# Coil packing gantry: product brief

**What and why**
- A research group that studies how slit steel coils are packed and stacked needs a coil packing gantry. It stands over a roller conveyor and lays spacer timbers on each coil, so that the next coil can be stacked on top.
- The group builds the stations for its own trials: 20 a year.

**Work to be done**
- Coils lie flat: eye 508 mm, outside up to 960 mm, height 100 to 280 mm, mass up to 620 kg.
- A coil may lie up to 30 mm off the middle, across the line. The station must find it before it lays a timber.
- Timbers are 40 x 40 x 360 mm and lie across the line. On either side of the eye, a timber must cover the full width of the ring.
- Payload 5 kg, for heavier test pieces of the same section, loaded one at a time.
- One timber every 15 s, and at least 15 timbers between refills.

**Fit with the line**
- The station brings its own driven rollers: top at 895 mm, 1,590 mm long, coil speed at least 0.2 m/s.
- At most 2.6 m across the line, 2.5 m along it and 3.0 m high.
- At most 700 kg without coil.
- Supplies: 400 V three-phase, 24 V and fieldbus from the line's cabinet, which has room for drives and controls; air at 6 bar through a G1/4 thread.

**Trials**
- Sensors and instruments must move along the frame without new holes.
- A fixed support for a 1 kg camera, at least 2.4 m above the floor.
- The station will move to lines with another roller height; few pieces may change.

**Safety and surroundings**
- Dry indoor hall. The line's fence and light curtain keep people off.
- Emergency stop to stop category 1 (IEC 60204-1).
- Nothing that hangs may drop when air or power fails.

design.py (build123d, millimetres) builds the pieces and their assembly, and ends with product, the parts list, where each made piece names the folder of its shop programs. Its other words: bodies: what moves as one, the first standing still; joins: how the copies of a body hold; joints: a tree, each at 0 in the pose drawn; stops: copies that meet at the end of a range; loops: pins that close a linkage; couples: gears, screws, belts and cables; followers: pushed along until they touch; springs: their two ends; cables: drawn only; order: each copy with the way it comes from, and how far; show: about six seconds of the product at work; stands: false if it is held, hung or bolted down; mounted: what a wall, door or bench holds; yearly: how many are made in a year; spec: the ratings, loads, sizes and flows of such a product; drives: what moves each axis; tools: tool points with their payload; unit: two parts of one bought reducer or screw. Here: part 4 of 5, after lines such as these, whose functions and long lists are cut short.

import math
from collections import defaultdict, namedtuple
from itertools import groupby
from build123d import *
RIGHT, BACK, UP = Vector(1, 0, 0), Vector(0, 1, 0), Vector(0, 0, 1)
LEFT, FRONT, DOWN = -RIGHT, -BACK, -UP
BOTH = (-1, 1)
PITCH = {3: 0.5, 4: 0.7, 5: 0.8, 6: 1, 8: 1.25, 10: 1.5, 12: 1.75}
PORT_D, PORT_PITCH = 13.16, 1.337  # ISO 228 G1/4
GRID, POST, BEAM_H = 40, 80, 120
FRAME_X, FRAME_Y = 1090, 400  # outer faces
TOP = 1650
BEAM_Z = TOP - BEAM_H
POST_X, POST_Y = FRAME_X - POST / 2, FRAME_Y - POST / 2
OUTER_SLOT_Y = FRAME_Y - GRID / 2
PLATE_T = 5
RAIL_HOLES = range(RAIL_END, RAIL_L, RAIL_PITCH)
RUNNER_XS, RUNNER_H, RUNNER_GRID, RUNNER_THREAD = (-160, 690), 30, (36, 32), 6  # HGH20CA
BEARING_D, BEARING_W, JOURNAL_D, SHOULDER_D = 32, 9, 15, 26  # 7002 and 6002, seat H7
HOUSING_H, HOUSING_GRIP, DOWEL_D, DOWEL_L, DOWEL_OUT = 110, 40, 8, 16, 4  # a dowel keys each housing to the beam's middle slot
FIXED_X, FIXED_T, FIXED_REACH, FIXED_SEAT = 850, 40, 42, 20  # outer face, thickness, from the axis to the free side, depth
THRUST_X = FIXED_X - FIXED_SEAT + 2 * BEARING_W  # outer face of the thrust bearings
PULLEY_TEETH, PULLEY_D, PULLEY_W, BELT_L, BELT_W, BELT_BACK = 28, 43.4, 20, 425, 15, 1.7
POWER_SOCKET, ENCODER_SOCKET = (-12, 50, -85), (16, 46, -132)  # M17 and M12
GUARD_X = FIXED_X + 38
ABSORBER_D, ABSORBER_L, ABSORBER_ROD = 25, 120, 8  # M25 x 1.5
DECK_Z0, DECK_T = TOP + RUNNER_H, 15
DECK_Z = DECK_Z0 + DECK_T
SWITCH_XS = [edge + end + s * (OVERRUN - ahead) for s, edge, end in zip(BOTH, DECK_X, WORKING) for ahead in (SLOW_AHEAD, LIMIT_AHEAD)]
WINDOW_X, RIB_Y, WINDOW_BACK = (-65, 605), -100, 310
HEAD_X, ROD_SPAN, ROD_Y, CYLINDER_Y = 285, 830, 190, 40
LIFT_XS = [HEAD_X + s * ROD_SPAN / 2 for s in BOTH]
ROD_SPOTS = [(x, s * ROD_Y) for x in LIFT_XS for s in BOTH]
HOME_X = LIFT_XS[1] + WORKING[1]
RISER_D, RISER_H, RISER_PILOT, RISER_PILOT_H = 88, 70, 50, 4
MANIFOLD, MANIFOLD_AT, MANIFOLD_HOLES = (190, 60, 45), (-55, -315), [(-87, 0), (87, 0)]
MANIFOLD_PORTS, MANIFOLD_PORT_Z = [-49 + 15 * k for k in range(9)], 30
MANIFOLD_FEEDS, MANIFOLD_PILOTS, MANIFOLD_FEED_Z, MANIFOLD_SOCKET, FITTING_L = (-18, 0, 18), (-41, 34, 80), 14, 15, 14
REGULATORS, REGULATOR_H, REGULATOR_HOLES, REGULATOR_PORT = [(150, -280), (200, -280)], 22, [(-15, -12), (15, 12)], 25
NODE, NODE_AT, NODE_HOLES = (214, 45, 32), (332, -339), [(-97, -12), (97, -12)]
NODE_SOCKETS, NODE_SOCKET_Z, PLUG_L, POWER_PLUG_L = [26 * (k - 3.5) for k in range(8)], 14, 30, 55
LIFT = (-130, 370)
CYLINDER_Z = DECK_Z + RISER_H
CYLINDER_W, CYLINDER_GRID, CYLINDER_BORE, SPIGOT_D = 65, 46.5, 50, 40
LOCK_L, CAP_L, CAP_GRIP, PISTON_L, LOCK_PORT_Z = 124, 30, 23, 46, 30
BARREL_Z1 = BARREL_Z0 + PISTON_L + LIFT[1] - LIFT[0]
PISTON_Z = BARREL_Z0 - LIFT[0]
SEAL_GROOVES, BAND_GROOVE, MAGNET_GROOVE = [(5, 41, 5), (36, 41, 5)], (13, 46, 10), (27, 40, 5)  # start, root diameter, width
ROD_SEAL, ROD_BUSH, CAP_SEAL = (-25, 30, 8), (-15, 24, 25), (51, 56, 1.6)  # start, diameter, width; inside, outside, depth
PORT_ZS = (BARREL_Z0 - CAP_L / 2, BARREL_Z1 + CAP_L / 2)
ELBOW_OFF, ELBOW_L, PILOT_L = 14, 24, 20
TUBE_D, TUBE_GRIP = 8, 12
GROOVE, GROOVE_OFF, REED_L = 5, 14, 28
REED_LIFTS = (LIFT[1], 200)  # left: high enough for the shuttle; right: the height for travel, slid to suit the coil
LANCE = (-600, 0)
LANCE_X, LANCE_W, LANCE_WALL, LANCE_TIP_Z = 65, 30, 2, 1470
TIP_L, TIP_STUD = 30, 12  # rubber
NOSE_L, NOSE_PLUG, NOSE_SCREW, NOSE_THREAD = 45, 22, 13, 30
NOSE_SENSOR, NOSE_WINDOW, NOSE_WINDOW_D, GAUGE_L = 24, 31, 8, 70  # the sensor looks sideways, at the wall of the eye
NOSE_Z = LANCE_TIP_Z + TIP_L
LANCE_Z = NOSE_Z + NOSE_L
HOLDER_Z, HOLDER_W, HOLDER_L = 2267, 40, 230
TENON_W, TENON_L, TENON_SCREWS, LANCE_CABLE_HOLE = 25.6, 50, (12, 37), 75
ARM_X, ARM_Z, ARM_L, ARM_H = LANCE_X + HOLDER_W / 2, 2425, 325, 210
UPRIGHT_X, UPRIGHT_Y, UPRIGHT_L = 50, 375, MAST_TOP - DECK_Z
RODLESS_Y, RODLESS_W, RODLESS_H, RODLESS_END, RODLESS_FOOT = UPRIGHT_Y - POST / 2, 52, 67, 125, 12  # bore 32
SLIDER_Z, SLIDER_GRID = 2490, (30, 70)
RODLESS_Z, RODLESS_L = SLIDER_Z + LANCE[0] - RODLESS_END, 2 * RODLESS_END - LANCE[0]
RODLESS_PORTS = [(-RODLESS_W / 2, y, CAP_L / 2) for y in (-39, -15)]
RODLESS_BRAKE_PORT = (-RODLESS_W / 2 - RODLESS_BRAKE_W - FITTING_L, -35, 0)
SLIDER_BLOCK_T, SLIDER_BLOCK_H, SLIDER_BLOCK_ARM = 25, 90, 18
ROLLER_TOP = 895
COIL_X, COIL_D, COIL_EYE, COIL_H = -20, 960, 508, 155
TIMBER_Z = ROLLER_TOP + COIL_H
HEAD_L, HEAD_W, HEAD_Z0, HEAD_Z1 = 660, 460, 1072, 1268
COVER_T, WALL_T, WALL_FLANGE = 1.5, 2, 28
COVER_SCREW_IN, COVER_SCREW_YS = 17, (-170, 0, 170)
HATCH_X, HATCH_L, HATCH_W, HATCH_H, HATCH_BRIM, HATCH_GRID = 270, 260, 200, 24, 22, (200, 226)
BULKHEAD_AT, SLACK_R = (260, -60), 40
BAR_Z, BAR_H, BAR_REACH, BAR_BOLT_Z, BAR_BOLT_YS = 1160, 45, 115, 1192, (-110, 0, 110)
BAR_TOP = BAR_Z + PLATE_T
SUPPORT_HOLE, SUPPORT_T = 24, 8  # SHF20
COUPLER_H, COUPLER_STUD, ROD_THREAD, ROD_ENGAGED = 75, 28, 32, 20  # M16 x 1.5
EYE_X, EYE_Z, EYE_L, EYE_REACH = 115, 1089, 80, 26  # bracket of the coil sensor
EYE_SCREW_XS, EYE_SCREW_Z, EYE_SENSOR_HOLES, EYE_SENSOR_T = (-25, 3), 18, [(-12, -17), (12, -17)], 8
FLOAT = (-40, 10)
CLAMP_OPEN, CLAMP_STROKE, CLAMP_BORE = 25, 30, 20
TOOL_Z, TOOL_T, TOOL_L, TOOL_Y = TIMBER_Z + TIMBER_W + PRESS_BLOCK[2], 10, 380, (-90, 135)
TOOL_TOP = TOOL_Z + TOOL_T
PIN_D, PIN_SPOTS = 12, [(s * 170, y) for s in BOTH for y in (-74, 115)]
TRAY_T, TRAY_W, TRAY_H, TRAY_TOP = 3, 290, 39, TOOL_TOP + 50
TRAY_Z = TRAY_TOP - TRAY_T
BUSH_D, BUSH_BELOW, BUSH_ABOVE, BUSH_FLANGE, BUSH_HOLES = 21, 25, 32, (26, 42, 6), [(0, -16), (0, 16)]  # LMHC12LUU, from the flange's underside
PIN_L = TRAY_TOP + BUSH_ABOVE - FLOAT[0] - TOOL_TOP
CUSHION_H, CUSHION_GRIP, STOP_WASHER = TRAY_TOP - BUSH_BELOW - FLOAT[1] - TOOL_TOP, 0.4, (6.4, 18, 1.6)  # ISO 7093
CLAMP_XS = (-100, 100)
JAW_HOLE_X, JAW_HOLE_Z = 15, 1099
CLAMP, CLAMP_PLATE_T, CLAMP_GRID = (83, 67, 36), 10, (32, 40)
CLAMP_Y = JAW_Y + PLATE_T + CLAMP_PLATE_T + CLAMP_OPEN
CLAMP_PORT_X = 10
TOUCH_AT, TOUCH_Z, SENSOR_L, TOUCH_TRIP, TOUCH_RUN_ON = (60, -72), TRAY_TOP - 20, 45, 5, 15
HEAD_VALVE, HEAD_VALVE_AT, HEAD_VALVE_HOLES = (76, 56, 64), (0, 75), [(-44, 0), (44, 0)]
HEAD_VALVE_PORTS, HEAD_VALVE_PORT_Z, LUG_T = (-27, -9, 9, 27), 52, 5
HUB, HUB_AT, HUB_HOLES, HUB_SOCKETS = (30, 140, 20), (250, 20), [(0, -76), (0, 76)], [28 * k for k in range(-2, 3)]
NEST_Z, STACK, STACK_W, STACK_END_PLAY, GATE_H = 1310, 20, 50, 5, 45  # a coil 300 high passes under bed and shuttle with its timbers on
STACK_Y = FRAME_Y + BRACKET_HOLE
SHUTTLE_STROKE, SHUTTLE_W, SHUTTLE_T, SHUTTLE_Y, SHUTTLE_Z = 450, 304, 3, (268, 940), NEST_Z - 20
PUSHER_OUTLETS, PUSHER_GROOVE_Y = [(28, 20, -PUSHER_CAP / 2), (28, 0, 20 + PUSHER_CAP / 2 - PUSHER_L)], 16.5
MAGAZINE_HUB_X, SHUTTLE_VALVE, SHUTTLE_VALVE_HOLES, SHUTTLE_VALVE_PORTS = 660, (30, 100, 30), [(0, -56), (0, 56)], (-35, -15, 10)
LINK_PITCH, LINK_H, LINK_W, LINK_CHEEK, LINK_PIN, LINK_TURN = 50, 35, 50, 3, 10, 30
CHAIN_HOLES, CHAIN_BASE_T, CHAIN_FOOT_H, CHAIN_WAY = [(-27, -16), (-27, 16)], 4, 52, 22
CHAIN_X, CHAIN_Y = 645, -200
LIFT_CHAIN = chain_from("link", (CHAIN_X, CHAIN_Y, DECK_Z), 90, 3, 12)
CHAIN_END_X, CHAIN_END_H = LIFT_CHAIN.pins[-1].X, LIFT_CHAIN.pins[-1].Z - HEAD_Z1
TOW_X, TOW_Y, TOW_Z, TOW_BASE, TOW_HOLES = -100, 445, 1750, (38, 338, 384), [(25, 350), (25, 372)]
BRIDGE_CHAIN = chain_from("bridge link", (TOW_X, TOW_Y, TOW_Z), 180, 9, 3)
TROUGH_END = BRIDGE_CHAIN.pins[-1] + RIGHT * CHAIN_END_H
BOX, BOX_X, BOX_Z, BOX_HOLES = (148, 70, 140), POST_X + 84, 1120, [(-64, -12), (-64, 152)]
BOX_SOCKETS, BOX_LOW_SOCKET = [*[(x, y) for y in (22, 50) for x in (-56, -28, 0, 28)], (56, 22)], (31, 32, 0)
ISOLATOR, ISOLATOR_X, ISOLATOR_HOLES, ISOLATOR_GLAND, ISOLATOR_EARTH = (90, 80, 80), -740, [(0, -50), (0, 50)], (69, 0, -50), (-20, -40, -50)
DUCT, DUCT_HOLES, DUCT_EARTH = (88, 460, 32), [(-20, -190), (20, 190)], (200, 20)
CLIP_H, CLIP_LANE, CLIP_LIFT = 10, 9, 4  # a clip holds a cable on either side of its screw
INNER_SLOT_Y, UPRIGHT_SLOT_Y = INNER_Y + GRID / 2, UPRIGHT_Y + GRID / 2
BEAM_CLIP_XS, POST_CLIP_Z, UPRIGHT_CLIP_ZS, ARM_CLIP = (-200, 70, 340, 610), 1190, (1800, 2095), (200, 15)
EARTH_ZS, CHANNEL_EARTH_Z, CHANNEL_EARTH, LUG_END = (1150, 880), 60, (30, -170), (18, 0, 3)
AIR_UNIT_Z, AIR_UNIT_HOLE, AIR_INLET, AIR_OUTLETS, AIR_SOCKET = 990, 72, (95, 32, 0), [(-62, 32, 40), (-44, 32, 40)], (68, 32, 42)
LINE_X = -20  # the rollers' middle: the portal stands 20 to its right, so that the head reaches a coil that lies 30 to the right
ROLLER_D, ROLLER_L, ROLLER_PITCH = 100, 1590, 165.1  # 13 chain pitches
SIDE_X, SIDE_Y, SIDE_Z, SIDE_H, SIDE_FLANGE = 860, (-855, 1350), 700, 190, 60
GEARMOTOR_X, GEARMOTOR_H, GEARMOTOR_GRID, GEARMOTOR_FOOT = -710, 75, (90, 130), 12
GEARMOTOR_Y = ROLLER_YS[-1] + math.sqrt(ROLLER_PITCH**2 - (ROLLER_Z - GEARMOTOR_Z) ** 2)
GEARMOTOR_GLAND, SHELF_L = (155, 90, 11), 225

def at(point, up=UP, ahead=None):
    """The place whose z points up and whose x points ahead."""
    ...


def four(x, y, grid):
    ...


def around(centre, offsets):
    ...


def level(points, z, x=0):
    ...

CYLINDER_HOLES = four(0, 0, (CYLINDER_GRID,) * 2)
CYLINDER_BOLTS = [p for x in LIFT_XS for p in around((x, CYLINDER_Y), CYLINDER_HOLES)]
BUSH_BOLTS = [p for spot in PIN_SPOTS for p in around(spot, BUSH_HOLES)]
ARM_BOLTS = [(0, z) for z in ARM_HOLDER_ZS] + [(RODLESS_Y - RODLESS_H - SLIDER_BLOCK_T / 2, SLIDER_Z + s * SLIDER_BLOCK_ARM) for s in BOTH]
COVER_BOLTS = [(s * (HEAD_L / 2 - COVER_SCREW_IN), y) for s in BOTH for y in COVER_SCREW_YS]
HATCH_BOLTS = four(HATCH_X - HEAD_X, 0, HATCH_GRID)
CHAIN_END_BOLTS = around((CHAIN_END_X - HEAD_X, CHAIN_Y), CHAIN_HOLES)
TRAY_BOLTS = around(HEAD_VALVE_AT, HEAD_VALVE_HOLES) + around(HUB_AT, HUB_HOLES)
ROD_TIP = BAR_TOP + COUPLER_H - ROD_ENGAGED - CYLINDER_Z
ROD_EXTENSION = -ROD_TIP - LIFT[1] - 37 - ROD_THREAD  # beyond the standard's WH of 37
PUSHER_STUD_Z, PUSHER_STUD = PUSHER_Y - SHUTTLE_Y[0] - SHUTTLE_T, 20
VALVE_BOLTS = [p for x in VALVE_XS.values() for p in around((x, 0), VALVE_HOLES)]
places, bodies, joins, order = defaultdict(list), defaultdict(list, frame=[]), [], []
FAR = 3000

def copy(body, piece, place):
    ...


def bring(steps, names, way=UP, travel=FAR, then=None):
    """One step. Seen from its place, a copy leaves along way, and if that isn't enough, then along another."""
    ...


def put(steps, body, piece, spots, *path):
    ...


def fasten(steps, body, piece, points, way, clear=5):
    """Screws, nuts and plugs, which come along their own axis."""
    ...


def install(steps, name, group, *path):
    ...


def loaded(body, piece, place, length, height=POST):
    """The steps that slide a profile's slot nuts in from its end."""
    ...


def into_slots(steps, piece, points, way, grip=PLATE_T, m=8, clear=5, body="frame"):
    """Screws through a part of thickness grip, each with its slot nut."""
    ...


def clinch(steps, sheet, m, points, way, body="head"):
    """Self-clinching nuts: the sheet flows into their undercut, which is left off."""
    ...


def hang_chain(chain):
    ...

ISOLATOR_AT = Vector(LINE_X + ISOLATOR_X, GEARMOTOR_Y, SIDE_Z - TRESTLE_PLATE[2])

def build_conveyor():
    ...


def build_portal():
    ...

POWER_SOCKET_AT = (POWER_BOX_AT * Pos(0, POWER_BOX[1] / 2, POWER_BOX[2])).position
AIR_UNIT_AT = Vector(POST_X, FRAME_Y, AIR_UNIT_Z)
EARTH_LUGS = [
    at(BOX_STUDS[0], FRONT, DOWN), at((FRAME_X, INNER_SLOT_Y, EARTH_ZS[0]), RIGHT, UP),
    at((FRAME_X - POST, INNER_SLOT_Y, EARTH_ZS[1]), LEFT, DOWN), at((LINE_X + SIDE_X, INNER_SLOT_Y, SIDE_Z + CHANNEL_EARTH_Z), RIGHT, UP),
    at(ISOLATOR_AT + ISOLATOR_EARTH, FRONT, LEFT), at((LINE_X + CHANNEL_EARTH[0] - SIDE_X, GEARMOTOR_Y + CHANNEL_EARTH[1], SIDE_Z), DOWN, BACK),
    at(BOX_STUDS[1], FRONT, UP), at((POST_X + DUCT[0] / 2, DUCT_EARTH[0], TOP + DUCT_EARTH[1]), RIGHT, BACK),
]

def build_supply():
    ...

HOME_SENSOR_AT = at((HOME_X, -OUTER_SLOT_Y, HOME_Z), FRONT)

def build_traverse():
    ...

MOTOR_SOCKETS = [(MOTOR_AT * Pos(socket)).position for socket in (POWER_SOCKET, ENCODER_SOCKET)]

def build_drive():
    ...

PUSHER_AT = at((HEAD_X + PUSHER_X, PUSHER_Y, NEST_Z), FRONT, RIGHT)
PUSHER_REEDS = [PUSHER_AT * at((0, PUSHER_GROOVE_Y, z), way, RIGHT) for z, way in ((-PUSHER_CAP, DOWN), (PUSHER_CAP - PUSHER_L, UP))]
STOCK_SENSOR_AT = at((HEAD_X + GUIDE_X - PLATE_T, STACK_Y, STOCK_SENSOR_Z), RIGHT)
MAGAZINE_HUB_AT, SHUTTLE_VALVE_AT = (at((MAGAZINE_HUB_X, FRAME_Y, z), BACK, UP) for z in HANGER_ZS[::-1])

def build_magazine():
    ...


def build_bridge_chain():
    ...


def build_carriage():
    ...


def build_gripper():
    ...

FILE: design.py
def build_head():
    steps = []
    tray, = put(steps, "head", "Head tray", [Pos(HEAD_X, 0, TRAY_Z)])
    clinch(steps, tray, 4, level(TRAY_BOLTS, TRAY_Z, HEAD_X), DOWN)
    put(steps, "head", "Float bushing", [Pos(*p) for p in level(PIN_SPOTS, TRAY_TOP, HEAD_X)])
    fasten(steps, "head", "Cap screw M4x10", level(BUSH_BOLTS, TRAY_TOP + BUSH_FLANGE[2], HEAD_X), UP, 30)
    touch = (HEAD_X + TOUCH_AT[0], TOUCH_AT[1])
    put(steps, "head", "Thin nut M12", [Pos(*touch, TRAY_TOP)])
    put(steps, "head", "Touch sensor", [Pos(*touch, TOUCH_Z)])
    put(steps, "head", "Thin nut M12", [at((*touch, TRAY_Z), DOWN)], DOWN)
    install(steps, "gripper", build_gripper(), DOWN)
    fasten(steps, "tool", "Stop washer", level(PIN_SPOTS, TOOL_TOP + PIN_L, HEAD_X), UP)
    fasten(steps, "tool", "Cap screw M6x12", level(PIN_SPOTS, TOOL_TOP + PIN_L + STOP_WASHER[2], HEAD_X), UP)
    put(steps, "head", "Clamp valves", [Pos(HEAD_X + HEAD_VALVE_AT[0], HEAD_VALVE_AT[1], TRAY_TOP)])
    put(steps, "head", "Sensor hub", [Pos(HEAD_X + HUB_AT[0], HUB_AT[1], TRAY_TOP)])
    fasten(steps, "head", "Cap screw M4x12", level(TRAY_BOLTS, TRAY_TOP + LUG_T, HEAD_X), UP)
    fasten(steps, "head", "Plug", level(around(HUB_AT, [(0, y) for y in HUB_SOCKETS]), TRAY_TOP + HUB[2], HEAD_X), UP)
    for k, (s, x) in enumerate(zip(BOTH, LIFT_XS), 1):
        face, out, wall = HEAD_X + s * HEAD_L / 2, RIGHT * s, []
        sheet, = put(wall, "head", "End wall", [at((face, 0, HEAD_Z0), -out, FRONT * s)])
        clinch(wall, sheet, 5, [(face - s * COVER_SCREW_IN, y, HEAD_Z1 - COVER_T - WALL_T) for y in COVER_SCREW_YS], DOWN)
        install(steps, f"end wall {k}", wall, out)
        put(steps, "head", "Cross bar", [at((face, 0, BAR_Z), UP, out)], out)
        fasten(steps, "head", "Cap screw M8x25", [(face + s * PLATE_T, y, BAR_BOLT_Z) for y in BAR_BOLT_YS], out)
        fasten(steps, "head", "Lock nut M8", [(face - s * (WALL_T + TRAY_T), y, BAR_BOLT_Z) for y in BAR_BOLT_YS], -out)
        put(steps, "head", "Rod support", [at((x, b * ROD_Y, BAR_TOP), UP, out) for b in BOTH])
        bolts = [(x, a * ROD_Y + b * SUPPORT_HOLE) for a in BOTH for b in BOTH]
        fasten(steps, "head", "Cap screw M6x25", level(bolts, BAR_TOP + SUPPORT_T), UP)
        fasten(steps, "head", "Lock nut M6", level(bolts, BAR_Z), DOWN)
        put(steps, "head", "Floating joint", [Pos(x, CYLINDER_Y, BAR_TOP)])
        fasten(steps, "head", "Lock nut M16", [(x, CYLINDER_Y, BAR_Z)], DOWN, 10)
    cover, hatch, crown = [], [], HEAD_Z1 + HATCH_H
    sheet, = put(cover, "head", "Head cover", [Pos(HEAD_X, 0, HEAD_Z1)])
    eye_screws = [Vector(EYE_X + x, -HEAD_W / 2, EYE_Z + EYE_SCREW_Z) for x in EYE_SCREW_XS]
    clinch(cover, sheet, 5, level(HATCH_BOLTS, HEAD_Z1 - COVER_T, HEAD_X), DOWN)
    clinch(cover, sheet, 4, level(CHAIN_END_BOLTS, HEAD_Z1 - COVER_T, HEAD_X), DOWN)
    clinch(cover, sheet, 5, [p + BACK * COVER_T for p in eye_screws], BACK)
    put(cover, "head", "Grommet", [Pos(CHAIN_END_X, CHAIN_Y, HEAD_Z1)])
    put(cover, "head", "Small grommet", [at((EYE_X, -HEAD_W / 2, EYE_Z - EYE_SENSOR_T / 2), FRONT)], FRONT)
    install(steps, "cover", cover)
    fasten(steps, "head", "Button screw M5x10", level(COVER_BOLTS, HEAD_Z1, HEAD_X), UP)
    put(steps, "head", "Sensor bracket", [Pos(EYE_X, -HEAD_W / 2, EYE_Z)], FRONT)
    fasten(steps, "head", "Cap screw M5x12", [p + FRONT * WALL_T for p in eye_screws], FRONT)
    put(steps, "head", "Coil sensor", [Pos(EYE_X, -HEAD_W / 2, EYE_Z)], DOWN)
    fasten(steps, "head", "Cap screw M3x12", level(around((EYE_X, -HEAD_W / 2), EYE_SENSOR_HOLES), EYE_Z - EYE_SENSOR_T), DOWN)
    put(hatch, "head", "Hatch", [at((HATCH_X, 0, crown), DOWN, RIGHT)])
    put(hatch, "head", "Bulkhead union", [Pos(*BULKHEAD_AT, crown)])
    fasten(hatch, "head", "Thin nut M12", [(*BULKHEAD_AT, crown - COVER_T)], DOWN)
    install(steps, "hatch", hatch)
    fasten(steps, "head", "Button screw M5x10", level(HATCH_BOLTS, HEAD_Z1 + COVER_T, HEAD_X), UP)
    put(steps, "head", "Chain end", [Pos(CHAIN_END_X, CHAIN_Y, HEAD_Z1)])
    fasten(steps, "head", "Cap screw M4x12", level(CHAIN_END_BOLTS, HEAD_Z1 + CHAIN_BASE_T, HEAD_X), UP)
    install(order, "head", steps, FRONT)


CYLINDER_PARTS = {
    "carriage": [("Lift barrel", 0), ("Lift rear cap", 0), ("Cap seal", BARREL_Z1 + CAP_SEAL[2] / 2), ("Rod seal", ROD_SEAL[0]), ("Rod bush", ROD_BUSH[0])],
    "head": [("Lift piston", 0), ("Wear band", PISTON_Z + BAND_GROOVE[0]), ("Piston magnet", PISTON_Z + MAGNET_GROOVE[0]),
             *[("Piston seal", PISTON_Z + groove[0]) for groove in SEAL_GROOVES]],
}
# Lower ends of the reed switches, in the grooves on the cylinders' right sides
MAGNET_Z = CYLINDER_Z + PISTON_Z + MAGNET_GROOVE[0] + MAGNET_GROOVE[2] / 2
LIFT_REEDS = [Vector(x + (CYLINDER_W - GROOVE) / 2, CYLINDER_Y - GROOVE_OFF, MAGNET_Z + z - REED_L / 2) for x, z in zip(LIFT_XS, REED_LIFTS)]
LANCE_REEDS = [Vector(UPRIGHT_X + (RODLESS_W - GROOVE) / 2, RODLESS_Y - RODLESS_W / 2 + s * GROOVE_OFF, SLIDER_Z + z - REED_L / 2) for s, z in zip(BOTH, LANCE)]
LANCE_ELBOWS = [Vector(UPRIGHT_X - ELBOW_OFF, RODLESS_Y, RODLESS_Z) + port for port in RODLESS_PORTS]


def build_lift():
    put(order, "head", "Guide rod", [Pos(x, y, BAR_TOP) for x, y in ROD_SPOTS])
    fasten(order, "head", "Cap screw M8x20", level(ROD_SPOTS, BAR_Z), DOWN)
    for k, (x, reed) in enumerate(zip(LIFT_XS, LIFT_REEDS), 1):
        steps, place = [], Pos(x, CYLINDER_Y, CYLINDER_Z)
        barrel, *_ = bring(steps, [copy(body, piece, place * Pos(0, 0, z)) for body, parts in CYLINDER_PARTS.items() for piece, z in parts])
        fasten(steps, "carriage", "Cap screw M6x35", level(around((x, CYLINDER_Y), CYLINDER_HOLES), CYLINDER_Z + BARREL_Z1 + CAP_GRIP), UP)  # they come fitted
        for piece, z in zip(("Check valve", "Vent elbow"), PORT_ZS):
            put(steps, "carriage", piece, [place * at((0, -CYLINDER_W / 2, z), FRONT, DOWN)], FRONT)
        joins.append([*put(steps, "carriage", "Reed switch", [Pos(reed)], RIGHT), barrel, "clamp"])
        put(steps, "head", "Thin nut M16", [Pos(x, CYLINDER_Y, BAR_TOP + COUPLER_H)], DOWN)
        install(order, f"lift cylinder {k}", steps)
    fasten(order, "carriage", "Cap screw M8x100", level(CYLINDER_BOLTS, DECK_Z0), DOWN, 160)
    hang_chain(LIFT_CHAIN)


def build_upright():
    steps = loaded("carriage", "Upright", Pos(UPRIGHT_X, UPRIGHT_Y, DECK_Z), UPRIGHT_L)
    place, face = Pos(UPRIGHT_X, RODLESS_Y, RODLESS_Z), RODLESS_Y - RODLESS_H - SLIDER_BLOCK_T
    barrel, _ = bring(steps, [copy("carriage", "Lance barrel", place), copy("lance", "Lance piston", Pos(UPRIGHT_X, RODLESS_Y, SLIDER_Z))], FRONT)
    feet = four(UPRIGHT_X, RODLESS_Z + RODLESS_L / 2, (GRID, RODLESS_L + 2 * RODLESS_FOOT))
    into_slots(steps, "Cap screw M8x16", [(x, RODLESS_Y, z) for x, z in feet], FRONT, body="carriage")
    put(steps, "carriage", "Flow control", [place * at(port, LEFT, DOWN) for port in RODLESS_PORTS], LEFT)
    joins.extend([reed, barrel, "clamp"] for reed in put(steps, "carriage", "Reed switch", [Pos(p) for p in LANCE_REEDS], RIGHT))
    put(steps, "lance", "Slider block", [at((UPRIGHT_X, face, SLIDER_Z), FRONT, RIGHT)], FRONT)
    fasten(steps, "lance", "Cap screw M6x35", [(x, face, z) for x, z in four(UPRIGHT_X, SLIDER_Z, SLIDER_GRID)], FRONT)
    return steps


def build_lance():
    steps, side = [], LANCE_X + LANCE_W / 2
    put(steps, "lance", "Lance nose", [Pos(LANCE_X, 0, NOSE_Z)])
    put(steps, "lance", "Lance tip", [Pos(LANCE_X, 0, NOSE_Z)], DOWN)
    put(steps, "lance", "Distance sensor", [Pos(LANCE_X, 0, NOSE_Z + NOSE_SENSOR)])
    put(steps, "lance", "Thin nut M12", [Pos(LANCE_X, 0, LANCE_Z + NOSE_PLUG)])
    put(steps, "lance", "Lance", [Pos(LANCE_X, 0, LANCE_Z)])
    fasten(steps, "lance", "Button screw M3x8", [(side, 0, LANCE_Z + NOSE_SCREW)], RIGHT)
    put(steps, "lance", "Lance grommet", [at((LANCE_X, LANCE_W / 2, HOLDER_Z - LANCE_CABLE_HOLE), BACK)], BACK)
    put(steps, "lance", "Lance holder", [at((LANCE_X, 0, HOLDER_Z), RIGHT, UP)])
    fasten(steps, "lance", "Button screw M5x10", [(side, 0, HOLDER_Z - z) for z in TENON_SCREWS], RIGHT)
    put(steps, "lance", "Lance arm", [at((ARM_X, 0, ARM_Z), RIGHT, BACK)], RIGHT)
    fasten(steps, "lance", "Cap screw M8x20", [(ARM_X + PLATE_T, *p) for p in ARM_BOLTS[:2]], RIGHT)
    clip = Vector(ARM_X + PLATE_T, ARM_CLIP[0], ARM_Z + ARM_CLIP[1])
    put(steps, "lance", "Cable clip", [at(clip, RIGHT, BACK)], RIGHT)
    fasten(steps, "lance", "Button screw M5x25", [clip + RIGHT * CLIP_H], RIGHT)
    fasten(steps, "lance", "Lock nut M5", [clip + LEFT * PLATE_T], LEFT)
    install(order, "lance", steps)
    fasten(order, "lance", "Cap screw M8x20", [(ARM_X + PLATE_T, *p) for p in ARM_BOLTS[2:]], RIGHT)


for build in (build_conveyor, build_portal, build_supply, build_traverse, build_carriage, build_drive, build_bridge_chain, build_magazine,
              build_head, build_lift, build_lance):
    build()
put(order, "timber", "Timber", [Pos(HEAD_X, 0, TIMBER_Z)], DOWN, 100)
order.append({"put": [copy("next timber", "Timber", Pos(HEAD_X, SHUTTLE_STROKE, NEST_Z))], "path": [BACK * (STACK_Y - SHUTTLE_STROKE), UP * FAR]})
put(order, "coil", "Coil", [Pos(COIL_X, 0, ROLLER_TOP)], FRONT)


# Cables and air tubes

cables = []
BLACK, BLUE, WHITE, EARTH = "black rubber", "#2a4fa0 plastic", "white plastic", "#7fae2e plastic"


def cable(d, finish, *runs):
    """Each run is a body and the corners of the way on it, which are rounded; or a body, a point and a direction."""
    through = []
    for body, corners, *way in runs:
        if way:
            through.append([body, Vector(corners), Vector(way[0]).normalized()])
            continue
        points = [Vector(p) for p in corners]
        ways = [(b - a).normalized() for a, b in zip(points, points[1:])]
        marks = [(points[0], ways[0])]
        for corner, before, after in zip(points[1:], ways, ways[1:]):
            back = 3.6 * d * math.tan(math.radians(before.get_angle(after)) / 2)
            marks += [(corner - before * back, before), (corner + after * back, after)]
        through += [[body, *mark] for mark in (*marks, (points[-1], ways[-1]))]
    cables.append({"d": d, "finish": finish, "through": through})


def through_chain(chain, aside=0):
    return [(f"{chain.name} {k}", pin + way * (LINK_PITCH / 2) + BACK * aside, way) for k, (pin, way) in enumerate(zip(chain.pins, chain.ways), 1)]


def to_node(k):
    """The last corners before a socket of the bus node."""
    x, y, z = NODE_AT[0] + NODE_SOCKETS[k], NODE_AT[1] + NODE[1] / 2 + PLUG_L, DECK_Z + NODE_SOCKET_Z
    return [(x, RIB_Y - 4 - 7 * abs(k - 4), z), (x, y, z)]


def along_rib(x, k):
    lane = to_node(k)
    return [(x, *lane[0][1:]), *lane]


def from_manifold(x, z=MANIFOLD_PORT_Z, length=45):
    port = Vector(MANIFOLD_AT[0] + x, MANIFOLD_AT[1] + MANIFOLD[1] / 2 + FITTING_L, DECK_Z + z)
    return [port, port + BACK * length]


BOX_LEADS = [Vector(BOX_X + x, FRAME_Y + y, BOX_Z + BOX[2] + PLUG_L) for x, y in BOX_SOCKETS]


def up_post(k):
    """An air tube from the service unit, through the clip and out past the gusset."""
    outlet, x, clear = AIR_UNIT_AT + AIR_OUTLETS[k], POST_X - GRID / 2 + BOTH[k] * CLIP_LANE, FRAME_Y + 22
    return [outlet, outlet + UP * 50, (x, FRAME_Y + CLIP_LIFT, POST_CLIP_Z - 30), (x, FRAME_Y + CLIP_LIFT, POST_CLIP_Z + 30), Vector(x, clear, POST_CLIP_Z + 90)]


def wire_portal():
    bus, encoder, beacon, _, *switches, home = BOX_LEADS
    over = TOP + 20  # clear of the screw heads

    def into_tray(start, lane, z=over):
        return [start, (start.X, start.Y, z), (lane, DUCT[1] / 2 + 20, z)]

    starts = (POWER_SOCKET_AT + UP * POWER_PLUG_L, encoder)
    for start, socket, plug, lane, d in zip(starts, MOTOR_SOCKETS, (POWER_PLUG_L, PLUG_L), (POST_X + 30, POST_X - 30), (9, 6)):
        cable(d, BLACK, ("frame", [*into_tray(start, lane), (lane, socket.Y, over), (GUARD_X + 70, socket.Y, over),
                                   (GUARD_X + 30, socket.Y, socket.Z), socket + RIGHT * plug]))
    lane = FRAME_X - GRID / 2
    cable(5, BLACK, ("frame", [*into_tray(beacon, lane, over + 9), (lane, -305, over + 9), (lane, -330, TOP + 12), (lane, 28 - OUTER_SLOT_Y, TOP + 12)]))
    sensor = (HOME_SENSOR_AT * Pos(0, 0, SENSOR_L)).position
    cable(4, BLACK, ("frame", [*into_tray(home, POST_X, over + 18), (POST_X, DUCT[1] / 2 - 30, over), (POST_X, 30 - DUCT[1] / 2, over), (POST_X - 20, -270, over + 14),
                               (POST_X - 80, -OUTER_SLOT_Y, TOP + 4), (HOME_X + 110, -OUTER_SLOT_Y, TOP + 4), sensor + (20, -20, -70), sensor + FRONT * 20, sensor]))
    air, low = up_post(0), DECK_Z + NODE_SOCKET_Z
    inlet = from_manifold(MANIFOLD_PORTS[3])[0]
    tails = ([(inlet.X, TOW_Y - 4, TOW_Z), (inlet.X, 300, TOW_Z), (inlet.X, 200, inlet.Z), inlet],
             [(-50, TOW_Y + 4, TOW_Z), (-50, 330, TOW_Z), (-56, 230, low), *along_rib(-56, 0)])
    for s, rise, tail, d, finish in zip(BOTH, (air, [bus]), tails, (8, 7), (BLUE, BLACK)):  # air and bus: under the beam, and through the chain
        x, y, _ = rise[-1]
        z, lane, end = BEAM_Z - 22 + 5 * s, (OUTER_SLOT_Y + s * CLIP_LANE, BEAM_Z - CLIP_LIFT), TROUGH_END + BACK * (4 * s)
        frame = [*rise, (x, y, z), (740, y, z), (BEAM_CLIP_XS[-1] + 30, *lane), (BEAM_CLIP_XS[0] - 25, *lane),
                 (end.X + 130, end.Y, z), (end.X + 40, end.Y, end.Z), end + LEFT * 15]
        links = [(body, point, -way) for body, point, way in reversed(through_chain(BRIDGE_CHAIN, 4 * s))]
        cable(d, finish, ("frame", frame), *links, ("carriage", [(TOW_X - 20, end.Y, TOW_Z), *tail]))
    for k, (plug, x) in enumerate(zip(switches, sorted(SWITCH_XS, reverse=True))):
        y, z, slot = FRAME_Y + 10 + 5 * k, TOP + 10, (OUTER_SLOT_Y + 5 * k - 12.5, TOP - 9)  # the far switches' leads lie in the beam's slot
        dip, rise, last = 800 - 50 * k, 50 * k - 870, FRAME_Y + 10 + 5 * (k % 2)  # inside the cable chain's way
        far = [(dip, y, z), (dip - 50, OUTER_SLOT_Y, z), (dip - 100, *slot), (rise, *slot), (rise - 50, OUTER_SLOT_Y, z), (rise - 100, last, z)] * (x < 0)
        behind = FRAME_Y + 28 + 5 * k
        cable(4, BLACK, ("frame", [plug, (plug.X, plug.Y, z + 6 * k), (POST_X - 90, behind, z), (POST_X - 160, y, z), *far, (x, last, z), (x, OUTER_SLOT_Y + 13, z)]))
    ends = [((lug * Pos(LUG_END)).position, Plane(lug).x_dir) for lug in EARTH_LUGS]
    for (a, out), (b, back) in zip(ends[:-2:2], ends[1::2]):
        cable(4.5, EARTH, ("frame", [a, a + out * 22, b + back * 22, b]))
    (a, _), (b, _) = ends[-2:]
    cable(4.5, EARTH, ("frame", [a, (a.X, a.Y, b.Z - 12), b + BACK * 40, b]))
    plug, coil = Vector(BOX_X, FRAME_Y, BOX_Z - PLUG_L) + BOX_LOW_SOCKET, AIR_UNIT_AT + AIR_SOCKET + RIGHT * PLUG_L  # dump valve
    cable(4, BLACK, ("frame", [plug, (plug.X, plug.Y, coil.Z), coil]))
    start, gland = ISOLATOR_AT + ISOLATOR_GLAND, Vector(LINE_X + GEARMOTOR_X, GEARMOTOR_Y, SIDE_Z) + GEARMOTOR_GLAND
    cable(10, BLACK, ("frame", [start, start + RIGHT * 40, (gland.X, gland.Y, start.Z), gland]))


def wire_magazine():
    *plugs, uplink = [(MAGAZINE_HUB_AT * Pos(0, y, HUB[2] + PLUG_L)).position for y in HUB_SOCKETS]
    *outlets, inlet = [(SHUTTLE_VALVE_AT * Pos(0, y, SHUTTLE_VALVE[2] + FITTING_L)).position for y in SHUTTLE_VALVE_PORTS]
    start, air = BOX_LEADS[3], up_post(1)
    cable(5, BLACK, ("frame", [start, start + UP * 60, (start.X + 40, uplink.Y + 25, BEAM_Z), (start.X, uplink.Y + 25, uplink.Z), uplink + BACK * 25, uplink]))
    cable(6, BLUE, ("frame", [*air, (air[-1].X, inlet.Y + 50, 1420), (air[-1].X, inlet.Y + 50, inlet.Z - 30), inlet + (0, 50, -30), inlet + BACK * 26, inlet]))
    for outlet, port, way, rise in zip(outlets, PUSHER_OUTLETS, (UP, FRONT), (50, 260)):
        end = (PUSHER_AT * Pos(port)).position
        cable(6, BLUE, ("frame", [outlet, outlet + BACK * 30, outlet + (0, 30, -110), end + way * rise, end]))
    sensor = (STOCK_SENSOR_AT * Pos(0, 0, SENSOR_L)).position
    coil = (SHUTTLE_VALVE_AT * Pos(0, -SHUTTLE_VALVE_PORTS[0], SHUTTLE_VALVE[2] + PLUG_L)).position
    leads = [[sensor, sensor + RIGHT * 30]]
    for reed, run in zip(PUSHER_REEDS, (90, 290)):
        end, way = (reed * Pos(0, 0, REED_L)).position, Plane(reed).z_dir
        leads.append([end, end + way * run, end + way * run + UP * 60])
    for lead, plug, d in zip([*leads, [coil, coil + BACK * 20]], plugs, (4, 3, 3, 4)):
        cable(d, BLACK, ("frame", [*lead, plug + (0, 38, -35), plug + BACK * 20, plug]))


def pipe_carriage():
    low = DECK_Z + NODE_SOCKET_Z
    for side, (x, reed) in enumerate(zip(LIFT_XS, LIFT_REEDS)):
        face = CYLINDER_Y - CYLINDER_W / 2
        front, rear = (Vector(x, face - ELBOW_OFF, CYLINDER_Z + z - ELBOW_L) for z in PORT_ZS)
        lock, pilot = Vector(x, face - FITTING_L, CYLINDER_Z + LOCK_PORT_Z), front + (PILOT_L, 0, ELBOW_L)
        ends = ([(x - 32, face - 6, CYLINDER_Z + 14), (x - 32, face - 6, rear.Z - 160), rear + DOWN * 50, rear],
                [(x, -90, CYLINDER_Z + 60), front + DOWN * 40, front],
                [lock + FRONT * 50, lock])
        for k, (end, finish) in enumerate(zip(ends, (BLACK, BLUE, BLUE))):
            start, y = from_manifold(MANIFOLD_PORTS[k + 6 * side]), RIB_Y - 32 + 10 * k
            lane = [(start[0].X, y, DECK_Z + 5), (x - 130 + 20 * k, y, DECK_Z + 5)] if side else [(start[0].X, -140, CYLINDER_Z - 12 + 8 * k)]
            cable(TUBE_D, finish, ("carriage", [*start, *lane, *end]))
        start, drop = from_manifold(MANIFOLD_PILOTS[2 * side], MANIFOLD_FEED_Z), pilot + RIGHT * 18
        lane = [(start[0].X, RIB_Y - 3, DECK_Z + 3), (x - 60, RIB_Y - 3, DECK_Z + 3)] if side else [(start[0].X, RIB_Y - 20, low)]
        cable(4, BLUE, ("carriage", [*start, *lane, (drop.X, -30, CYLINDER_Z), drop + DOWN * 60, drop, pilot]))
        out = x + RISER_D / 2 + 4
        cable(3, BLACK, ("carriage", [reed, reed + DOWN * 8, reed + (6, 0, -22), (reed.X + 6, reed.Y, CYLINDER_Z + 50), (out, reed.Y, CYLINDER_Z + 10),
                                      (out, reed.Y, low), *along_rib(out, 1 + 4 * side)]))
    for k, elbow in enumerate(LANCE_ELBOWS):
        start, end = from_manifold(MANIFOLD_PORTS[5 - k]), elbow + DOWN * ELBOW_L
        cable(TUBE_D, BLUE, ("carriage", [*start, (start[0].X, -40, CYLINDER_Z), (start[0].X, 190, low), (end.X, end.Y, low), end]))
    for k, reed in enumerate(LANCE_REEDS):
        out, spine = reed.X + 5, -76 + 5 * k
        cable(3, BLACK, ("carriage", [reed, reed + DOWN * 10, reed + (5, 0, -30), (out, reed.Y, DECK_Z + 2), (spine, reed.Y, DECK_Z + 2),
                                      (spine, 100, low), *along_rib(spine, 2 + k)]))
    plug = Vector(MANIFOLD_AT[0] + MANIFOLD_SOCKET, MANIFOLD_AT[1], DECK_Z + MANIFOLD[2] + PLUG_L)
    cable(5, BLACK, ("carriage", [plug, plug + UP * 25, plug + (110, 90, 15), (plug.X + 130, -150, low + 10), *along_rib(plug.X + 130, 4)]))
    feeds = [Vector(MANIFOLD_AT[0] + MANIFOLD[0] / 2 + FITTING_L, MANIFOLD_AT[1] + y, DECK_Z + MANIFOLD_FEED_Z) for y in MANIFOLD_FEEDS]
    ports = [Vector(x, y + s * REGULATOR_PORT, DECK_Z + REGULATOR_H + FITTING_L) for x, y in REGULATORS for s in BOTH]
    for feed, port, rise in zip(feeds, (ports[2], ports[0], ports[1]), (42, 30, 38)):
        crest = Vector((feed.X + port.X) / 2 + 18, (feed.Y + port.Y) / 2, port.Z + rise)
        cable(6, BLUE, ("carriage", feed, RIGHT), ("carriage", (feed + crest) / 2, (1, 0, 1.7)), ("carriage", crest, RIGHT), ("carriage", port, DOWN))
    union = Vector(*BULKHEAD_AT, HEAD_Z1 + HATCH_H)
    loop = union + (-SLACK_R, 0, SLACK_R + 5)  # draws tight as the head goes down
    drop = Vector(WINDOW_X[1] - 45, BULKHEAD_AT[1], DECK_Z + 12)
    cable(6, WHITE, ("carriage", [ports[3], ports[3] + UP * 40, ports[3] + (60, 20, 40), (330, -135, DECK_Z + 24), (WINDOW_X[1] + 25, -135, DECK_Z + 24),
                                  (WINDOW_X[1] + 25, drop.Y, DECK_Z + 24), drop + (12, 0, 12), drop]),
          *[("head", loop + RIGHT.rotate(Axis.Y, a) * SLACK_R + BACK * (360 - a) / 20, DOWN.rotate(Axis.Y, a)) for a in range(40, 361, 80)],
          ("head", union + UP * 16, DOWN))
    # The lance's sensor lead and the release tube of its clamping unit hang in bows from clips half way down the stroke.
    left, right = (Vector(UPRIGHT_X + s * (POST / 2 + CLIP_LIFT), UPRIGHT_SLOT_Y - CLIP_LANE, UPRIGHT_CLIP_ZS[1] + 30) for s in BOTH)
    hole, arm = Vector(LANCE_X, LANCE_W / 2, HOLDER_Z - LANCE_CABLE_HOLE), ARM_Z + ARM_CLIP[1] - CLIP_LANE
    cable(4, BLACK, ("lance", [(LANCE_X, 0, NOSE_Z + NOSE_SENSOR + GAUGE_L), hole + (0, -15, -10), hole + (0, 7, 6), (LANCE_X, hole.Y + 7, ARM_Z - 25),
                               (right.X, 60, ARM_Z - 10), (right.X, 130, arm), (right.X, ARM_L - 20, arm), (right.X + 30, ARM_L - 20, arm)]),
          ("carriage", [right + RIGHT * 30, right, (right.X, right.Y, low), (WINDOW_X[1] + 20, 320, low), *along_rib(WINDOW_X[1] + 20, 6)]))
    start, port = from_manifold(MANIFOLD_PILOTS[1], MANIFOLD_FEED_Z), Vector(UPRIGHT_X, RODLESS_Y, SLIDER_Z) + RODLESS_BRAKE_PORT
    cable(4, BLUE, ("carriage", [*start, (start[0].X, -170, low + 8), (start[0].X, left.Y - 40, low + 8), (left.X, left.Y, low + 30), left, left + LEFT * 30]),
          ("lance", port, RIGHT))


def wire_head():
    hub = [Vector(HEAD_X + HUB_AT[0], HUB_AT[1] + y, TRAY_TOP + HUB[2] + PLUG_L) for y in HUB_SOCKETS]
    high = hub[0].Z + 26
    node, pins = Vector(to_node(7)[1]), LIFT_CHAIN.pins
    cable(6, BLACK, ("carriage", [node, node + BACK * 35, (CHAIN_X - 130, node.Y + 35, node.Z), (CHAIN_X - 70, CHAIN_Y, node.Z), (CHAIN_X, CHAIN_Y, node.Z), pins[0] + DOWN * 8]),
          *through_chain(LIFT_CHAIN),
          ("head", [pins[-1] + DOWN * 10, (CHAIN_END_X, CHAIN_Y, high), (hub[0].X, hub[0].Y, high), hub[0]]))
    valves = Vector(HEAD_X + HEAD_VALVE_AT[0], HEAD_VALVE_AT[1], TRAY_TOP + HEAD_VALVE_PORT_Z)
    inlet, signal = (valves + (s * (HEAD_X - BULKHEAD_AT[0]), -HEAD_VALVE[1] / 2 - FITTING_L, 0) for s in BOTH)
    cable(6, BLUE, ("head", [(*BULKHEAD_AT, HEAD_Z1 + HATCH_H - 16), (*BULKHEAD_AT, inlet.Z), inlet]))
    eye = Vector(EYE_X, -HEAD_W / 2 - 5, EYE_Z - EYE_SENSOR_T / 2)
    touch = Vector(HEAD_X + TOUCH_AT[0], TOUCH_AT[1], TOUCH_Z + SENSOR_L)
    leads = ([eye, eye + BACK * 50, (eye.X, eye.Y + 50, high)], [touch, (touch.X, touch.Y, high)], [hub[3] + (-40, -8, 26)],
             [signal, signal + FRONT * 20, (signal.X + 60, signal.Y - 20, signal.Z), (signal.X + 150, hub[4].Y, high)])
    for k, (lead, plug) in enumerate(zip(leads, hub[1:])):  # the timber sensor's lead rides up and down through the tray
        timber_sensor = [("tool", [(HEAD_X, 0, TOOL_Z - 12 + SENSOR_L), (HEAD_X, 0, high - 10), (HEAD_X + 25, 0, high - 10)])] * (k == 2)
        cable(4, BLACK, *timber_sensor, ("head", [*lead, (plug.X, plug.Y, high), plug]))
    behind = TRAY_W / 2 + 60
    for x, port in zip([HEAD_X + x + s * CLAMP_PORT_X for x in CLAMP_XS for s in BOTH], HEAD_VALVE_PORTS):
        start, end = valves + (port, HEAD_VALVE[1] / 2 + FITTING_L, 0), Vector(x, CLAMP_Y + CLAMP[1] + FITTING_L, TOOL_Z - CLAMP[2] / 2)
        cable(6, BLUE, ("head", start, BACK), ("head", ((start.X + x) / 2, behind, TRAY_TOP), (x - start.X, 0, end.Z - start.Z)), ("tool", end, FRONT))


for lay in (wire_portal, wire_magazine, pipe_carriage, wire_head):
    lay()


# Motion


def slide(name, on, moves, point, axis, travel, **more):
    return {"name": name, "type": "slide", "on": on, "moves": moves, "at": point, "axis": axis, "range": travel, **more}


def hinge(name, on, point, axis, **more):
    return {"name": name, "type": "hinge", "on": on, "moves": name, "at": point, "axis": axis, **more}


def link_hinges(chain):
    return [hinge(f"{chain.name} {k}", f"{chain.name} {k - 1}" if k > 1 else "carriage", pin, FRONT, range=(-bend - 1, LINK_TURN + 3 - bend), limp=True)
            for k, (pin, bend) in enumerate(zip(chain.pins, chain.bends), 1)]


def rolled(chain, travel):
    """A chain's loop rolls on by one link for two pitches of travel, and keeps its width. The links outside the loop's way follow."""
    middle, turn = chain.angles.index(chain.angles[0] + 90) + travel / (2 * LINK_PITCH), LINK_TURN
    width = sum(math.sin(math.radians(angle - chain.angles[0])) for angle in chain.angles)
    for _ in range(6):
        angles = [min(max(90 + (k - middle) * turn, 0), 180) for k in range(-1, len(chain.angles))]
        turn *= sum(math.sin(math.radians(angle)) for angle in angles) / width
    return {f"{chain.name} {k}": round(b - a - bend, 2) for k, (a, b, bend) in enumerate(zip(angles, angles[1:], chain.bends), 1) if 3 < k < 16}


def lifted(height):
    return {"lift": height, **rolled(LIFT_CHAIN, height)}


def lifting(heights, seconds, carried=lambda height: {}):
    """The head passes these heights at an even speed. carried gives what else moves with it."""
    return [{"move": {**lifted(b), **carried(b)}, "seconds": round(seconds * abs((b - a) / (heights[-1] - heights[0])), 2), "steady": True}
            for a, b in zip(heights, heights[1:])]


def traversing(places):
    """The carriage passes these places, while the rollers shift the coil."""
    return [{"move": {"traverse": x, **rolled(BRIDGE_CHAIN, x), "conveyor shaft": -x / 4, "coil": math.radians(-x / 4) * ROLLER_D / 2},
             "seconds": 0.07, "steady": True} for x in places]


def pressed(height, contact):
    """The float, with the head at this height over a timber that it meets at the height of contact."""
    return {"float": FLOAT[0] + max(contact - height, 0)}


LAY_CONTACT, PICK_CONTACT = -FLOAT[0], NEST_Z - TIMBER_Z - FLOAT[0]
PICK, TRAVEL_H = PICK_CONTACT - TOUCH_TRIP - TOUCH_RUN_ON, REED_LIFTS[1]
OPEN, SHUT = ({"clamp 1": gap, "clamp 2": gap} for gap in (CLAMP_OPEN, 0))
RAISED = {**lifted(LIFT[1]), "float": FLOAT[0]}


def holding(height):
    return pressed(height, LAY_CONTACT)


def laid(height, contact=LAY_CONTACT):
    """The first timber stays on the coil."""
    tool = pressed(height, contact)
    return {**tool, "timber": height + tool["float"]}


def picking(height):
    return laid(height, PICK_CONTACT)


def picked(height):
    return {**picking(height), "next timber": max(height - PICK_CONTACT, 0)}


def made(material, finish, **more):
    return {"material": material, "finish": finish, **more}


def bought(name, finish, material, grams, *threads, **more):
    return {"bought": name, "finish": finish, "material": material, "grams": grams, "threads": [t for group in threads for t in group], **more}


def thread(d, way, length, mouths, pitch=None, male=False):
    return [{"male": male, "d": d, "pitch": pitch or PITCH[d], "from": Vector(p), "to": Vector(p) + way * length} for p in mouths]


def stud(d, length, pitch=None):
    return thread(d, DOWN, length, [(0, 0, 0)], pitch, True)


def copies(piece, shape):
    return [place * shape for place in places[piece]]


PROFILE, ALLOY, STEEL, SHEET, HARD = "aluminium 6063-T6", "aluminium 6061-T6", "mild steel S235", "steel DC01", "bearing steel 100Cr6"
BLACK_PAINT, YELLOW_PAINT, GREEN_PAINT, GREY_PAINT = "#24252a paint", "#d99a16 paint", "#9dbb9c paint", "#b4b4b6 paint"
BALL_SCREW = "ball screw 20 x 20 with flanged nut, ends machined"
THRUST_BEARING = "sealed angular contact bearing 7002, 15 x 32 x 9, of a preloaded back-to-back pair"
SERVO = "AC servo motor 400 W, 1.27 N m, 3000 rpm, with 24 V spring brake, thermal protector and 17 bit absolute encoder"
ABSORBER = "self-compensating hydraulic shock absorber M25 x 1.5, stroke 25, 136 J, with return spring and positive stop"
LIFT_CYLINDER = f"air cylinder ISO 15552, bore 50, stroke 500, with spring-applied rod lock, rod extended by {ROD_EXTENSION}"
RODLESS = "rodless air cylinder, bore 32, stroke 600, with ball guide for 200 N m and spring-applied clamping unit for 600 N"
PUSHER = "cushioned air cylinder ISO 6432, bore 25, stroke 450, with foot, floating joint and two flow controls"
CLAMP_CYLINDER = "guided compact air cylinder, bore 20, stroke 30"
ROLLER = "driven conveyor roller 100 x 1590, polyurethane covered, with twin sprocket"

GEAR_MOTOR = "helical gear motor 400 V 0.55 kW, 45 rpm, 110 N m, with twin sprocket"
GANTRY_GRAMS, CONVEYOR_GRAMS = 215000, 380000

pieces = {
    "Beam": made(PROFILE, "aluminium"),
    "Post": made(PROFILE, "aluminium"),
    "Leg": made(PROFILE, "aluminium"),
    "Tie": made(PROFILE, "aluminium"),
    "Upright": made(PROFILE, "aluminium"),
    "Mast": made(PROFILE, "aluminium"),
    "Foot plate": made(STEEL, BLACK_PAINT),
    "Joining plate": made(STEEL, BLACK_PAINT),
    "Corner plate": made(STEEL, BLACK_PAINT),
    "Gusset": made(STEEL, BLACK_PAINT),
    "Mast gusset": made(STEEL, BLACK_PAINT),
    "Tie bracket": made(STEEL, BLACK_PAINT),
    "Lance arm": made(STEEL, BLACK_PAINT),
    "Cross bar": made(STEEL, BLACK_PAINT),
    "Fence": made(STEEL, BLACK_PAINT),
    "Jaw": made(STEEL, BLACK_PAINT),
    "Axle plate": made(STEEL, BLACK_PAINT),
    "Magazine bracket": made(STEEL, BLACK_PAINT),
    "Left guide": made(STEEL, GREY_PAINT, folder="magazine_guide"),
    "Right guide": made(STEEL, YELLOW_PAINT, folder="magazine_guide"),
    "Magazine bed": made(STEEL, YELLOW_PAINT),
    "Shuttle": made(STEEL, "zinc steel"),
    "Sensor stand": made(STEEL, "zinc steel"),
    "Stop block": made(ALLOY, "aluminium"),
    "Striker": made(ALLOY, "aluminium"),
    "Bearing retainer": made(ALLOY, "aluminium"),
    "Fixed housing": made(ALLOY, "aluminium"),
    "End housing": made(ALLOY, "aluminium"),
    "Nut bracket": made(ALLOY, "aluminium"),
    "Motor plate": made(ALLOY, "aluminium"),
    "Carriage plate": made(ALLOY, "aluminium"),
    "Cylinder riser": made(ALLOY, "aluminium"),
    "Slider block": made(ALLOY, "aluminium"),
    "Tool plate": made(ALLOY, "aluminium"),
    "Press block": made(ALLOY, "aluminium"),
    "Cable tray": made(SHEET, BLACK_PAINT),
    "Chain trough": made(SHEET, BLACK_PAINT),
    "Tow bracket": made(SHEET, BLACK_PAINT),
    "Belt guard": made(SHEET, BLACK_PAINT),
    "Sensor bracket": made(SHEET, BLACK_PAINT),
    "Lance holder": made(ALLOY, BLACK_PAINT),
    "Lance": made(PROFILE, "#8d8b8a paint"),
    "Lance nose": made("acetal (POM)", "grey plastic"),
    "Guide rod": made("hardened shaft steel", "chrome"),
    "End wall": made(SHEET, YELLOW_PAINT),
    "Head cover": made(SHEET, YELLOW_PAINT),
    "Hatch": made(SHEET, YELLOW_PAINT),
    "Head tray": made(STEEL, YELLOW_PAINT),
    "Float pin": made("hardened shaft steel", "chrome"),
    "Float spring": made("stainless steel 304", "stainless steel"),
    "Jaw pad": made("rubber NBR", "black rubber"),
    "Left channel": made(STEEL, GREEN_PAINT),
    "Right channel": made(STEEL, GREEN_PAINT),
    "Trestle leg": made(STEEL, GREEN_PAINT),
    "Trestle tie": made(STEEL, GREEN_PAINT),
    "Trestle plate": made(STEEL, GREEN_PAINT),
    "Motor shelf": made(STEEL, GREEN_PAINT),
    "Chain guard": made(SHEET, GREEN_PAINT),
    "Guard skirt": made(SHEET, GREEN_PAINT),
    "Rail": bought("profile rail HGR20 x 1840", "steel", HARD, 4070),
    "Shuttle rail": bought("profile rail HGR20 x 640", "steel", HARD, 1410),
    "Slot strip": bought("slot nut strip 1840 for slot 8, tapped M5 at 60", "zinc steel", "steel C45", 1100, thread(5, DOWN, 7.5, [(x, 0, -3.3) for x in RAIL_HOLES])),
    "Dowel": {"bought": f"ISO2338 {DOWEL_D}x{DOWEL_L}"},
    "Runner block": bought("linear guide block HGH20CA, sealed", "blackened steel", HARD, 300, thread(5, DOWN, RUNNER_THREAD, level(four(0, 0, RUNNER_GRID), RUNNER_H))),
    "Ball screw": bought(BALL_SCREW, "steel", HARD, 2300, thread(JOURNAL_D, UP, 13, [(0, 0, THRUST_X - FIXED_X - 0.5)], 1, True)),
    "Ball nut": bought(BALL_SCREW, "steel", HARD, 400),
    "Thrust bearing outer ring": bought(THRUST_BEARING, "steel", HARD, 20),
    "Thrust bearing inner ring": bought(THRUST_BEARING, "steel", HARD, 10),
    "Bearing outer ring": {"bought": "BEARING 6002"},
    "Bearing inner ring": {"bought": "BEARING 6002"},
    "Bearing nut": bought("bearing lock nut RN15, M15 x 1", "blackened steel", "steel C45", 18, thread(JOURNAL_D, UP, 10, [(0, 0, 0)], 1)),
    "Circlip": bought("circlip DIN 471 15 x 1", "blackened steel", "spring steel", 1, flexible=True),
    "Servo motor": bought(SERVO, "black paint", ALLOY, 1400, thread(17, DOWN, 10, [POWER_SOCKET], 1), thread(12, DOWN, 10, [ENCODER_SOCKET], 1)),
    "Servo rotor": bought(SERVO, "steel", "steel C45", 400),
    "Screw key": bought("parallel key DIN 6885 4 x 4 x 14", "steel", "steel C45", 2),
    "Motor key": bought("parallel key DIN 6885 5 x 5 x 14", "steel", "steel C45", 3),
    "Screw pulley": bought("timing pulley HTD 28-5M-15, plain, bore 12 with keyway", "aluminium", ALLOY, 70, thread(4, RIGHT, 12, [(6, 0, PULLEY_W / 2)])),
    "Motor pulley": bought("timing pulley HTD 28-5M-15, flanged, bore 14 with keyway", "aluminium", ALLOY, 70, thread(4, RIGHT, 12, [(7, 0, PULLEY_W / 2)])),
    "Timing belt": bought("timing belt HTD 425-5M-15", "black rubber", "rubber CR", 25),
    "Shock absorber": bought(ABSORBER, "blackened steel", "steel C45", 270, thread(ABSORBER_D, UP, ABSORBER_L - 10, [(0, 0, 0)], 1.5, True)),
    "Absorber rod": bought(ABSORBER, "chrome", "steel C45", 30),
    "Absorber nut": bought("thin lock nut M25 x 1.5", "blackened steel", "steel C45", 35, thread(ABSORBER_D, UP, ABSORBER_D / 2, [(0, 0, 0)], 1.5)),
    "Limit switch": bought("inductive proximity switch 40 x 26 x 26, range 10 on all metals, 24 V PNP", "black plastic", "PBT-GF30", 45),
    "Ball bushing": bought("flanged linear ball bushing LMK20LUU", "steel", HARD, 260),
    "Rod support": bought("flanged shaft support SHF20", "aluminium", ALLOY, 45),
    "Lift barrel": bought(LIFT_CYLINDER, "aluminium", PROFILE, 3400, thread(8, UP, 18, CYLINDER_HOLES), thread(6, DOWN, 22, level(CYLINDER_HOLES, BARREL_Z1)),
                          thread(PORT_D, BACK, 11, [(0, -CYLINDER_W / 2, PORT_ZS[0])], PORT_PITCH)),
    "Lift rear cap": bought(LIFT_CYLINDER, "dark grey paint", "aluminium A380", 280, thread(PORT_D, BACK, 11, [(0, -CYLINDER_W / 2, PORT_ZS[1])], PORT_PITCH)),
    "Lift piston": bought(LIFT_CYLINDER, "chrome", "steel C45", 2250, thread(16, UP, ROD_THREAD, [(0, 0, ROD_TIP)], 1.5, True)),
    "Piston seal": bought(LIFT_CYLINDER, "black rubber", "rubber NBR", 4),
    "Wear band": bought(LIFT_CYLINDER, "white plastic", "acetal (POM)", 4),
    "Piston magnet": bought(LIFT_CYLINDER, "dark grey plastic", "ferrite", 15),
    "Rod bush": bought(LIFT_CYLINDER, "bronze", "phosphor bronze", 28),
    "Cap seal": bought(LIFT_CYLINDER, "black rubber", "rubber NBR", 1),
    "Rod seal": bought(LIFT_CYLINDER, "black rubber", "rubber NBR", 4),
    "Floating joint": bought("floating joint M16 x 1.5", "blackened steel", "steel C45", 500, stud(16, COUPLER_STUD, 1.5), thread(16, DOWN, ROD_ENGAGED + 4, [(0, 0, COUPLER_H)], 1.5)),
    "Check valve": bought("pilot-operated check valve G1/4 with meter-in and meter-out needles and manual bleed", "nickel", "brass C360", 70, stud(PORT_D, 8, PORT_PITCH)),
    "Vent elbow": bought("push-in elbow G1/4, tube 8", "dark grey plastic", "brass C360", 30, stud(PORT_D, 8, PORT_PITCH)),
    "Flow control": bought("meter-out flow control elbow, G1/4", "dark grey plastic", "brass C360", 40, stud(PORT_D, 8, PORT_PITCH)),
    "Reed switch": bought("cylinder reed switch 24 V with slot clip", "black plastic", "PA6", 2),
    "Lance barrel": bought(RODLESS, "aluminium", PROFILE, 3600, thread(PORT_D, RIGHT, 11, RODLESS_PORTS, PORT_PITCH)),
    "Lance piston": bought(RODLESS, "aluminium", ALLOY, 1300, thread(6, BACK, 13, [(x, -RODLESS_H, z) for x, z in four(0, 0, SLIDER_GRID)])),
    "Lance tip": bought("soft conical rubber buffer 30 x 30 with M8 stud", "black rubber", "rubber NR", 30, thread(8, UP, TIP_STUD, [(0, 0, 0)], male=True)),
    "Distance sensor": bought("side-looking optical distance sensor M12, 30 to 400, IO-Link 24 V", "nickel", "brass C360", 35, thread(12, UP, GAUGE_L - 24, [(0, 0, 14)], 1, True)),
    "Chain link": bought("cable chain link 25 x 38, pitch 50", "black plastic", "PA6-GF30", 30),
    "Chain foot": bought("cable chain end bracket 25 x 38, with pins", "black plastic", "PA6-GF30", 30),
    "Chain end": bought("cable chain end bracket 25 x 38, with bores", "black plastic", "PA6-GF30", 25),
    "Float bushing": bought("centre-flanged linear ball bushing LMHC12LUU", "steel", HARD, 100),
    "Float cushion": bought("urethane stop washer 21 x 15, a tight fit on a 12 shaft", "#c8921c plastic", "TPU", 4),
    "Stop washer": bought("large washer ISO 7093 M6", "zinc steel", STEEL, 3),
    "Shuttle cylinder": bought(PUSHER, "stainless steel", "stainless steel 304", 620),
    "Shuttle rod": bought(PUSHER, "chrome", "stainless steel 304", 480, thread(10, UP, PUSHER_STUD, [(0, 0, PUSHER_STUD_Z)], 1.25, True)),
    "Clamp body": bought(CLAMP_CYLINDER, "aluminium", PROFILE, 450, thread(5, DOWN, 9, four(0, CLAMP[1] / 2, CLAMP_GRID))),
    "Clamp slide": bought(CLAMP_CYLINDER, "steel", "steel C45", 330,
                          thread(5, FRONT, CLAMP_PLATE_T, [(s * JAW_HOLE_X, -CLAMP_OPEN, JAW_HOLE_Z - TOOL_Z) for s in BOTH])),
    "Photo sensor": bought("photoelectric sensor M12, 24 V PNP", "nickel", "brass C360", 25, thread(12, UP, 34, [(0, 0, 0)], 1, True)),
    "Touch sensor": bought("photoelectric sensor M12 with background suppression, set to 65, 24 V PNP", "nickel", "brass C360", 25, thread(12, UP, 34, [(0, 0, 0)], 1, True)),
    "Coil sensor": bought("flat photoelectric sensor, 24 V PNP", "black plastic", "PBT-GF30", 8),
    "Valve manifold": bought("plug-in valve terminal, 3 stations, two pressures, IO-Link 24 V, with push-in fittings and silencers", "aluminium", ALLOY, 1000,
                             thread(4, DOWN, 11, level(VALVE_BOLTS, MANIFOLD[2])), thread(12, DOWN, 10, [(MANIFOLD_SOCKET, 0, MANIFOLD[2])], 1)),
    "Lift valve": bought("plug-in solenoid valve 5/3, exhaust centre, 24 V 2 x 2 W", "black plastic", ALLOY, 140),
    "Lock valve": bought("plug-in solenoid valve 3/2, normally closed, spring return, 24 V 2 W", "black plastic", ALLOY, 110),
    "Lance valve": bought("plug-in solenoid valve 5/3, pressure centre, 24 V 2 x 2 W", "black plastic", ALLOY, 140),
    "Shuttle valve": bought("in-line solenoid valve 5/2, spring return, 24 V 2 W, with push-in fittings and silencers", "black plastic", ALLOY, 190,
                            thread(12, DOWN, 10, [(0, -SHUTTLE_VALVE_PORTS[0], SHUTTLE_VALVE[2])], 1)),
    "Regulator": bought("pressure regulator 0.5 to 7 bar, push-in 6", "black plastic", "PBT-GF30", 110),
    "Bus node": bought("fieldbus IO-Link master IP67, 24 V 4 A, Y-coded feed and 7 ports M12", "light grey plastic", "PBT-GF30", 380,
                       thread(12, FRONT, 10, [(x, NODE[1] / 2, NODE_SOCKET_Z) for x in NODE_SOCKETS], 1)),
    "Clamp valves": bought("valve island, 2 x 5/2 bistable, like coils paired on one lead, inlet check valve with manual bleed, 24 V 2 W", "grey plastic", "PBT-GF30", 330),
    "Sensor hub": bought("IO-Link hub IP67, 24 V, uplink and 4 ports M12 of two signals each", "black plastic", "PBT-GF30", 120, thread(12, DOWN, 10, [(0, y, HUB[2]) for y in HUB_SOCKETS], 1)),
    "Plug": bought("plug M12, A-coded, 5 poles, 60 V 4 A, wired on after its lead is threaded", "black plastic", "PA6", 10, stud(12, 7, 1)),
    "Encoder plug": bought("screened plug M12, 8 poles, 30 V 2 A", "nickel", "brass C360", 20, stud(12, 7, 1)),
    "Bus plug": bought("screened hybrid plug M12, Y-coded, Ethernet and 24 V 6 A", "#3f9b4f plastic", "PA6", 15, stud(12, 7, 1)),
    "Servo plug": bought("screened power plug M17, 630 V 14 A, three phases, earth and brake", "#e07a1c plastic", "zinc", 60, stud(17, 7, 1)),
    "Chain grommet": bought("rubber grommet 16 for a 19 hole in 2 sheet", "black rubber", "rubber NBR", 1),
    "Grommet": bought("rubber grommet 11 for a 16 hole in 1.5 sheet", "black rubber", "rubber NBR", 1),
    "Lance grommet": bought("rubber grommet 11 for a 16 hole in a 2 wall", "black rubber", "rubber NBR", 1),
    "Small grommet": bought("rubber grommet 4 for a 6.4 hole in 1.5 sheet", "black rubber", "rubber NBR", 0.3),
    "Mast plug": bought("ribbed rubber end plug for square tube 30 x 2.5", "black rubber", "rubber NBR", 15),
    "Cable clip": bought("twin cable clip, rubber lined, for 4 to 8", "grey plastic", "PA6", 3),
    "Earth lug": bought("ring terminal M5 for 6 mm2, with toothed ring", "nickel", "brass C360", 3),
    "Spacer sleeve": bought("spacer sleeve 8 x 5.3 x 30", "zinc steel", STEEL, 7),
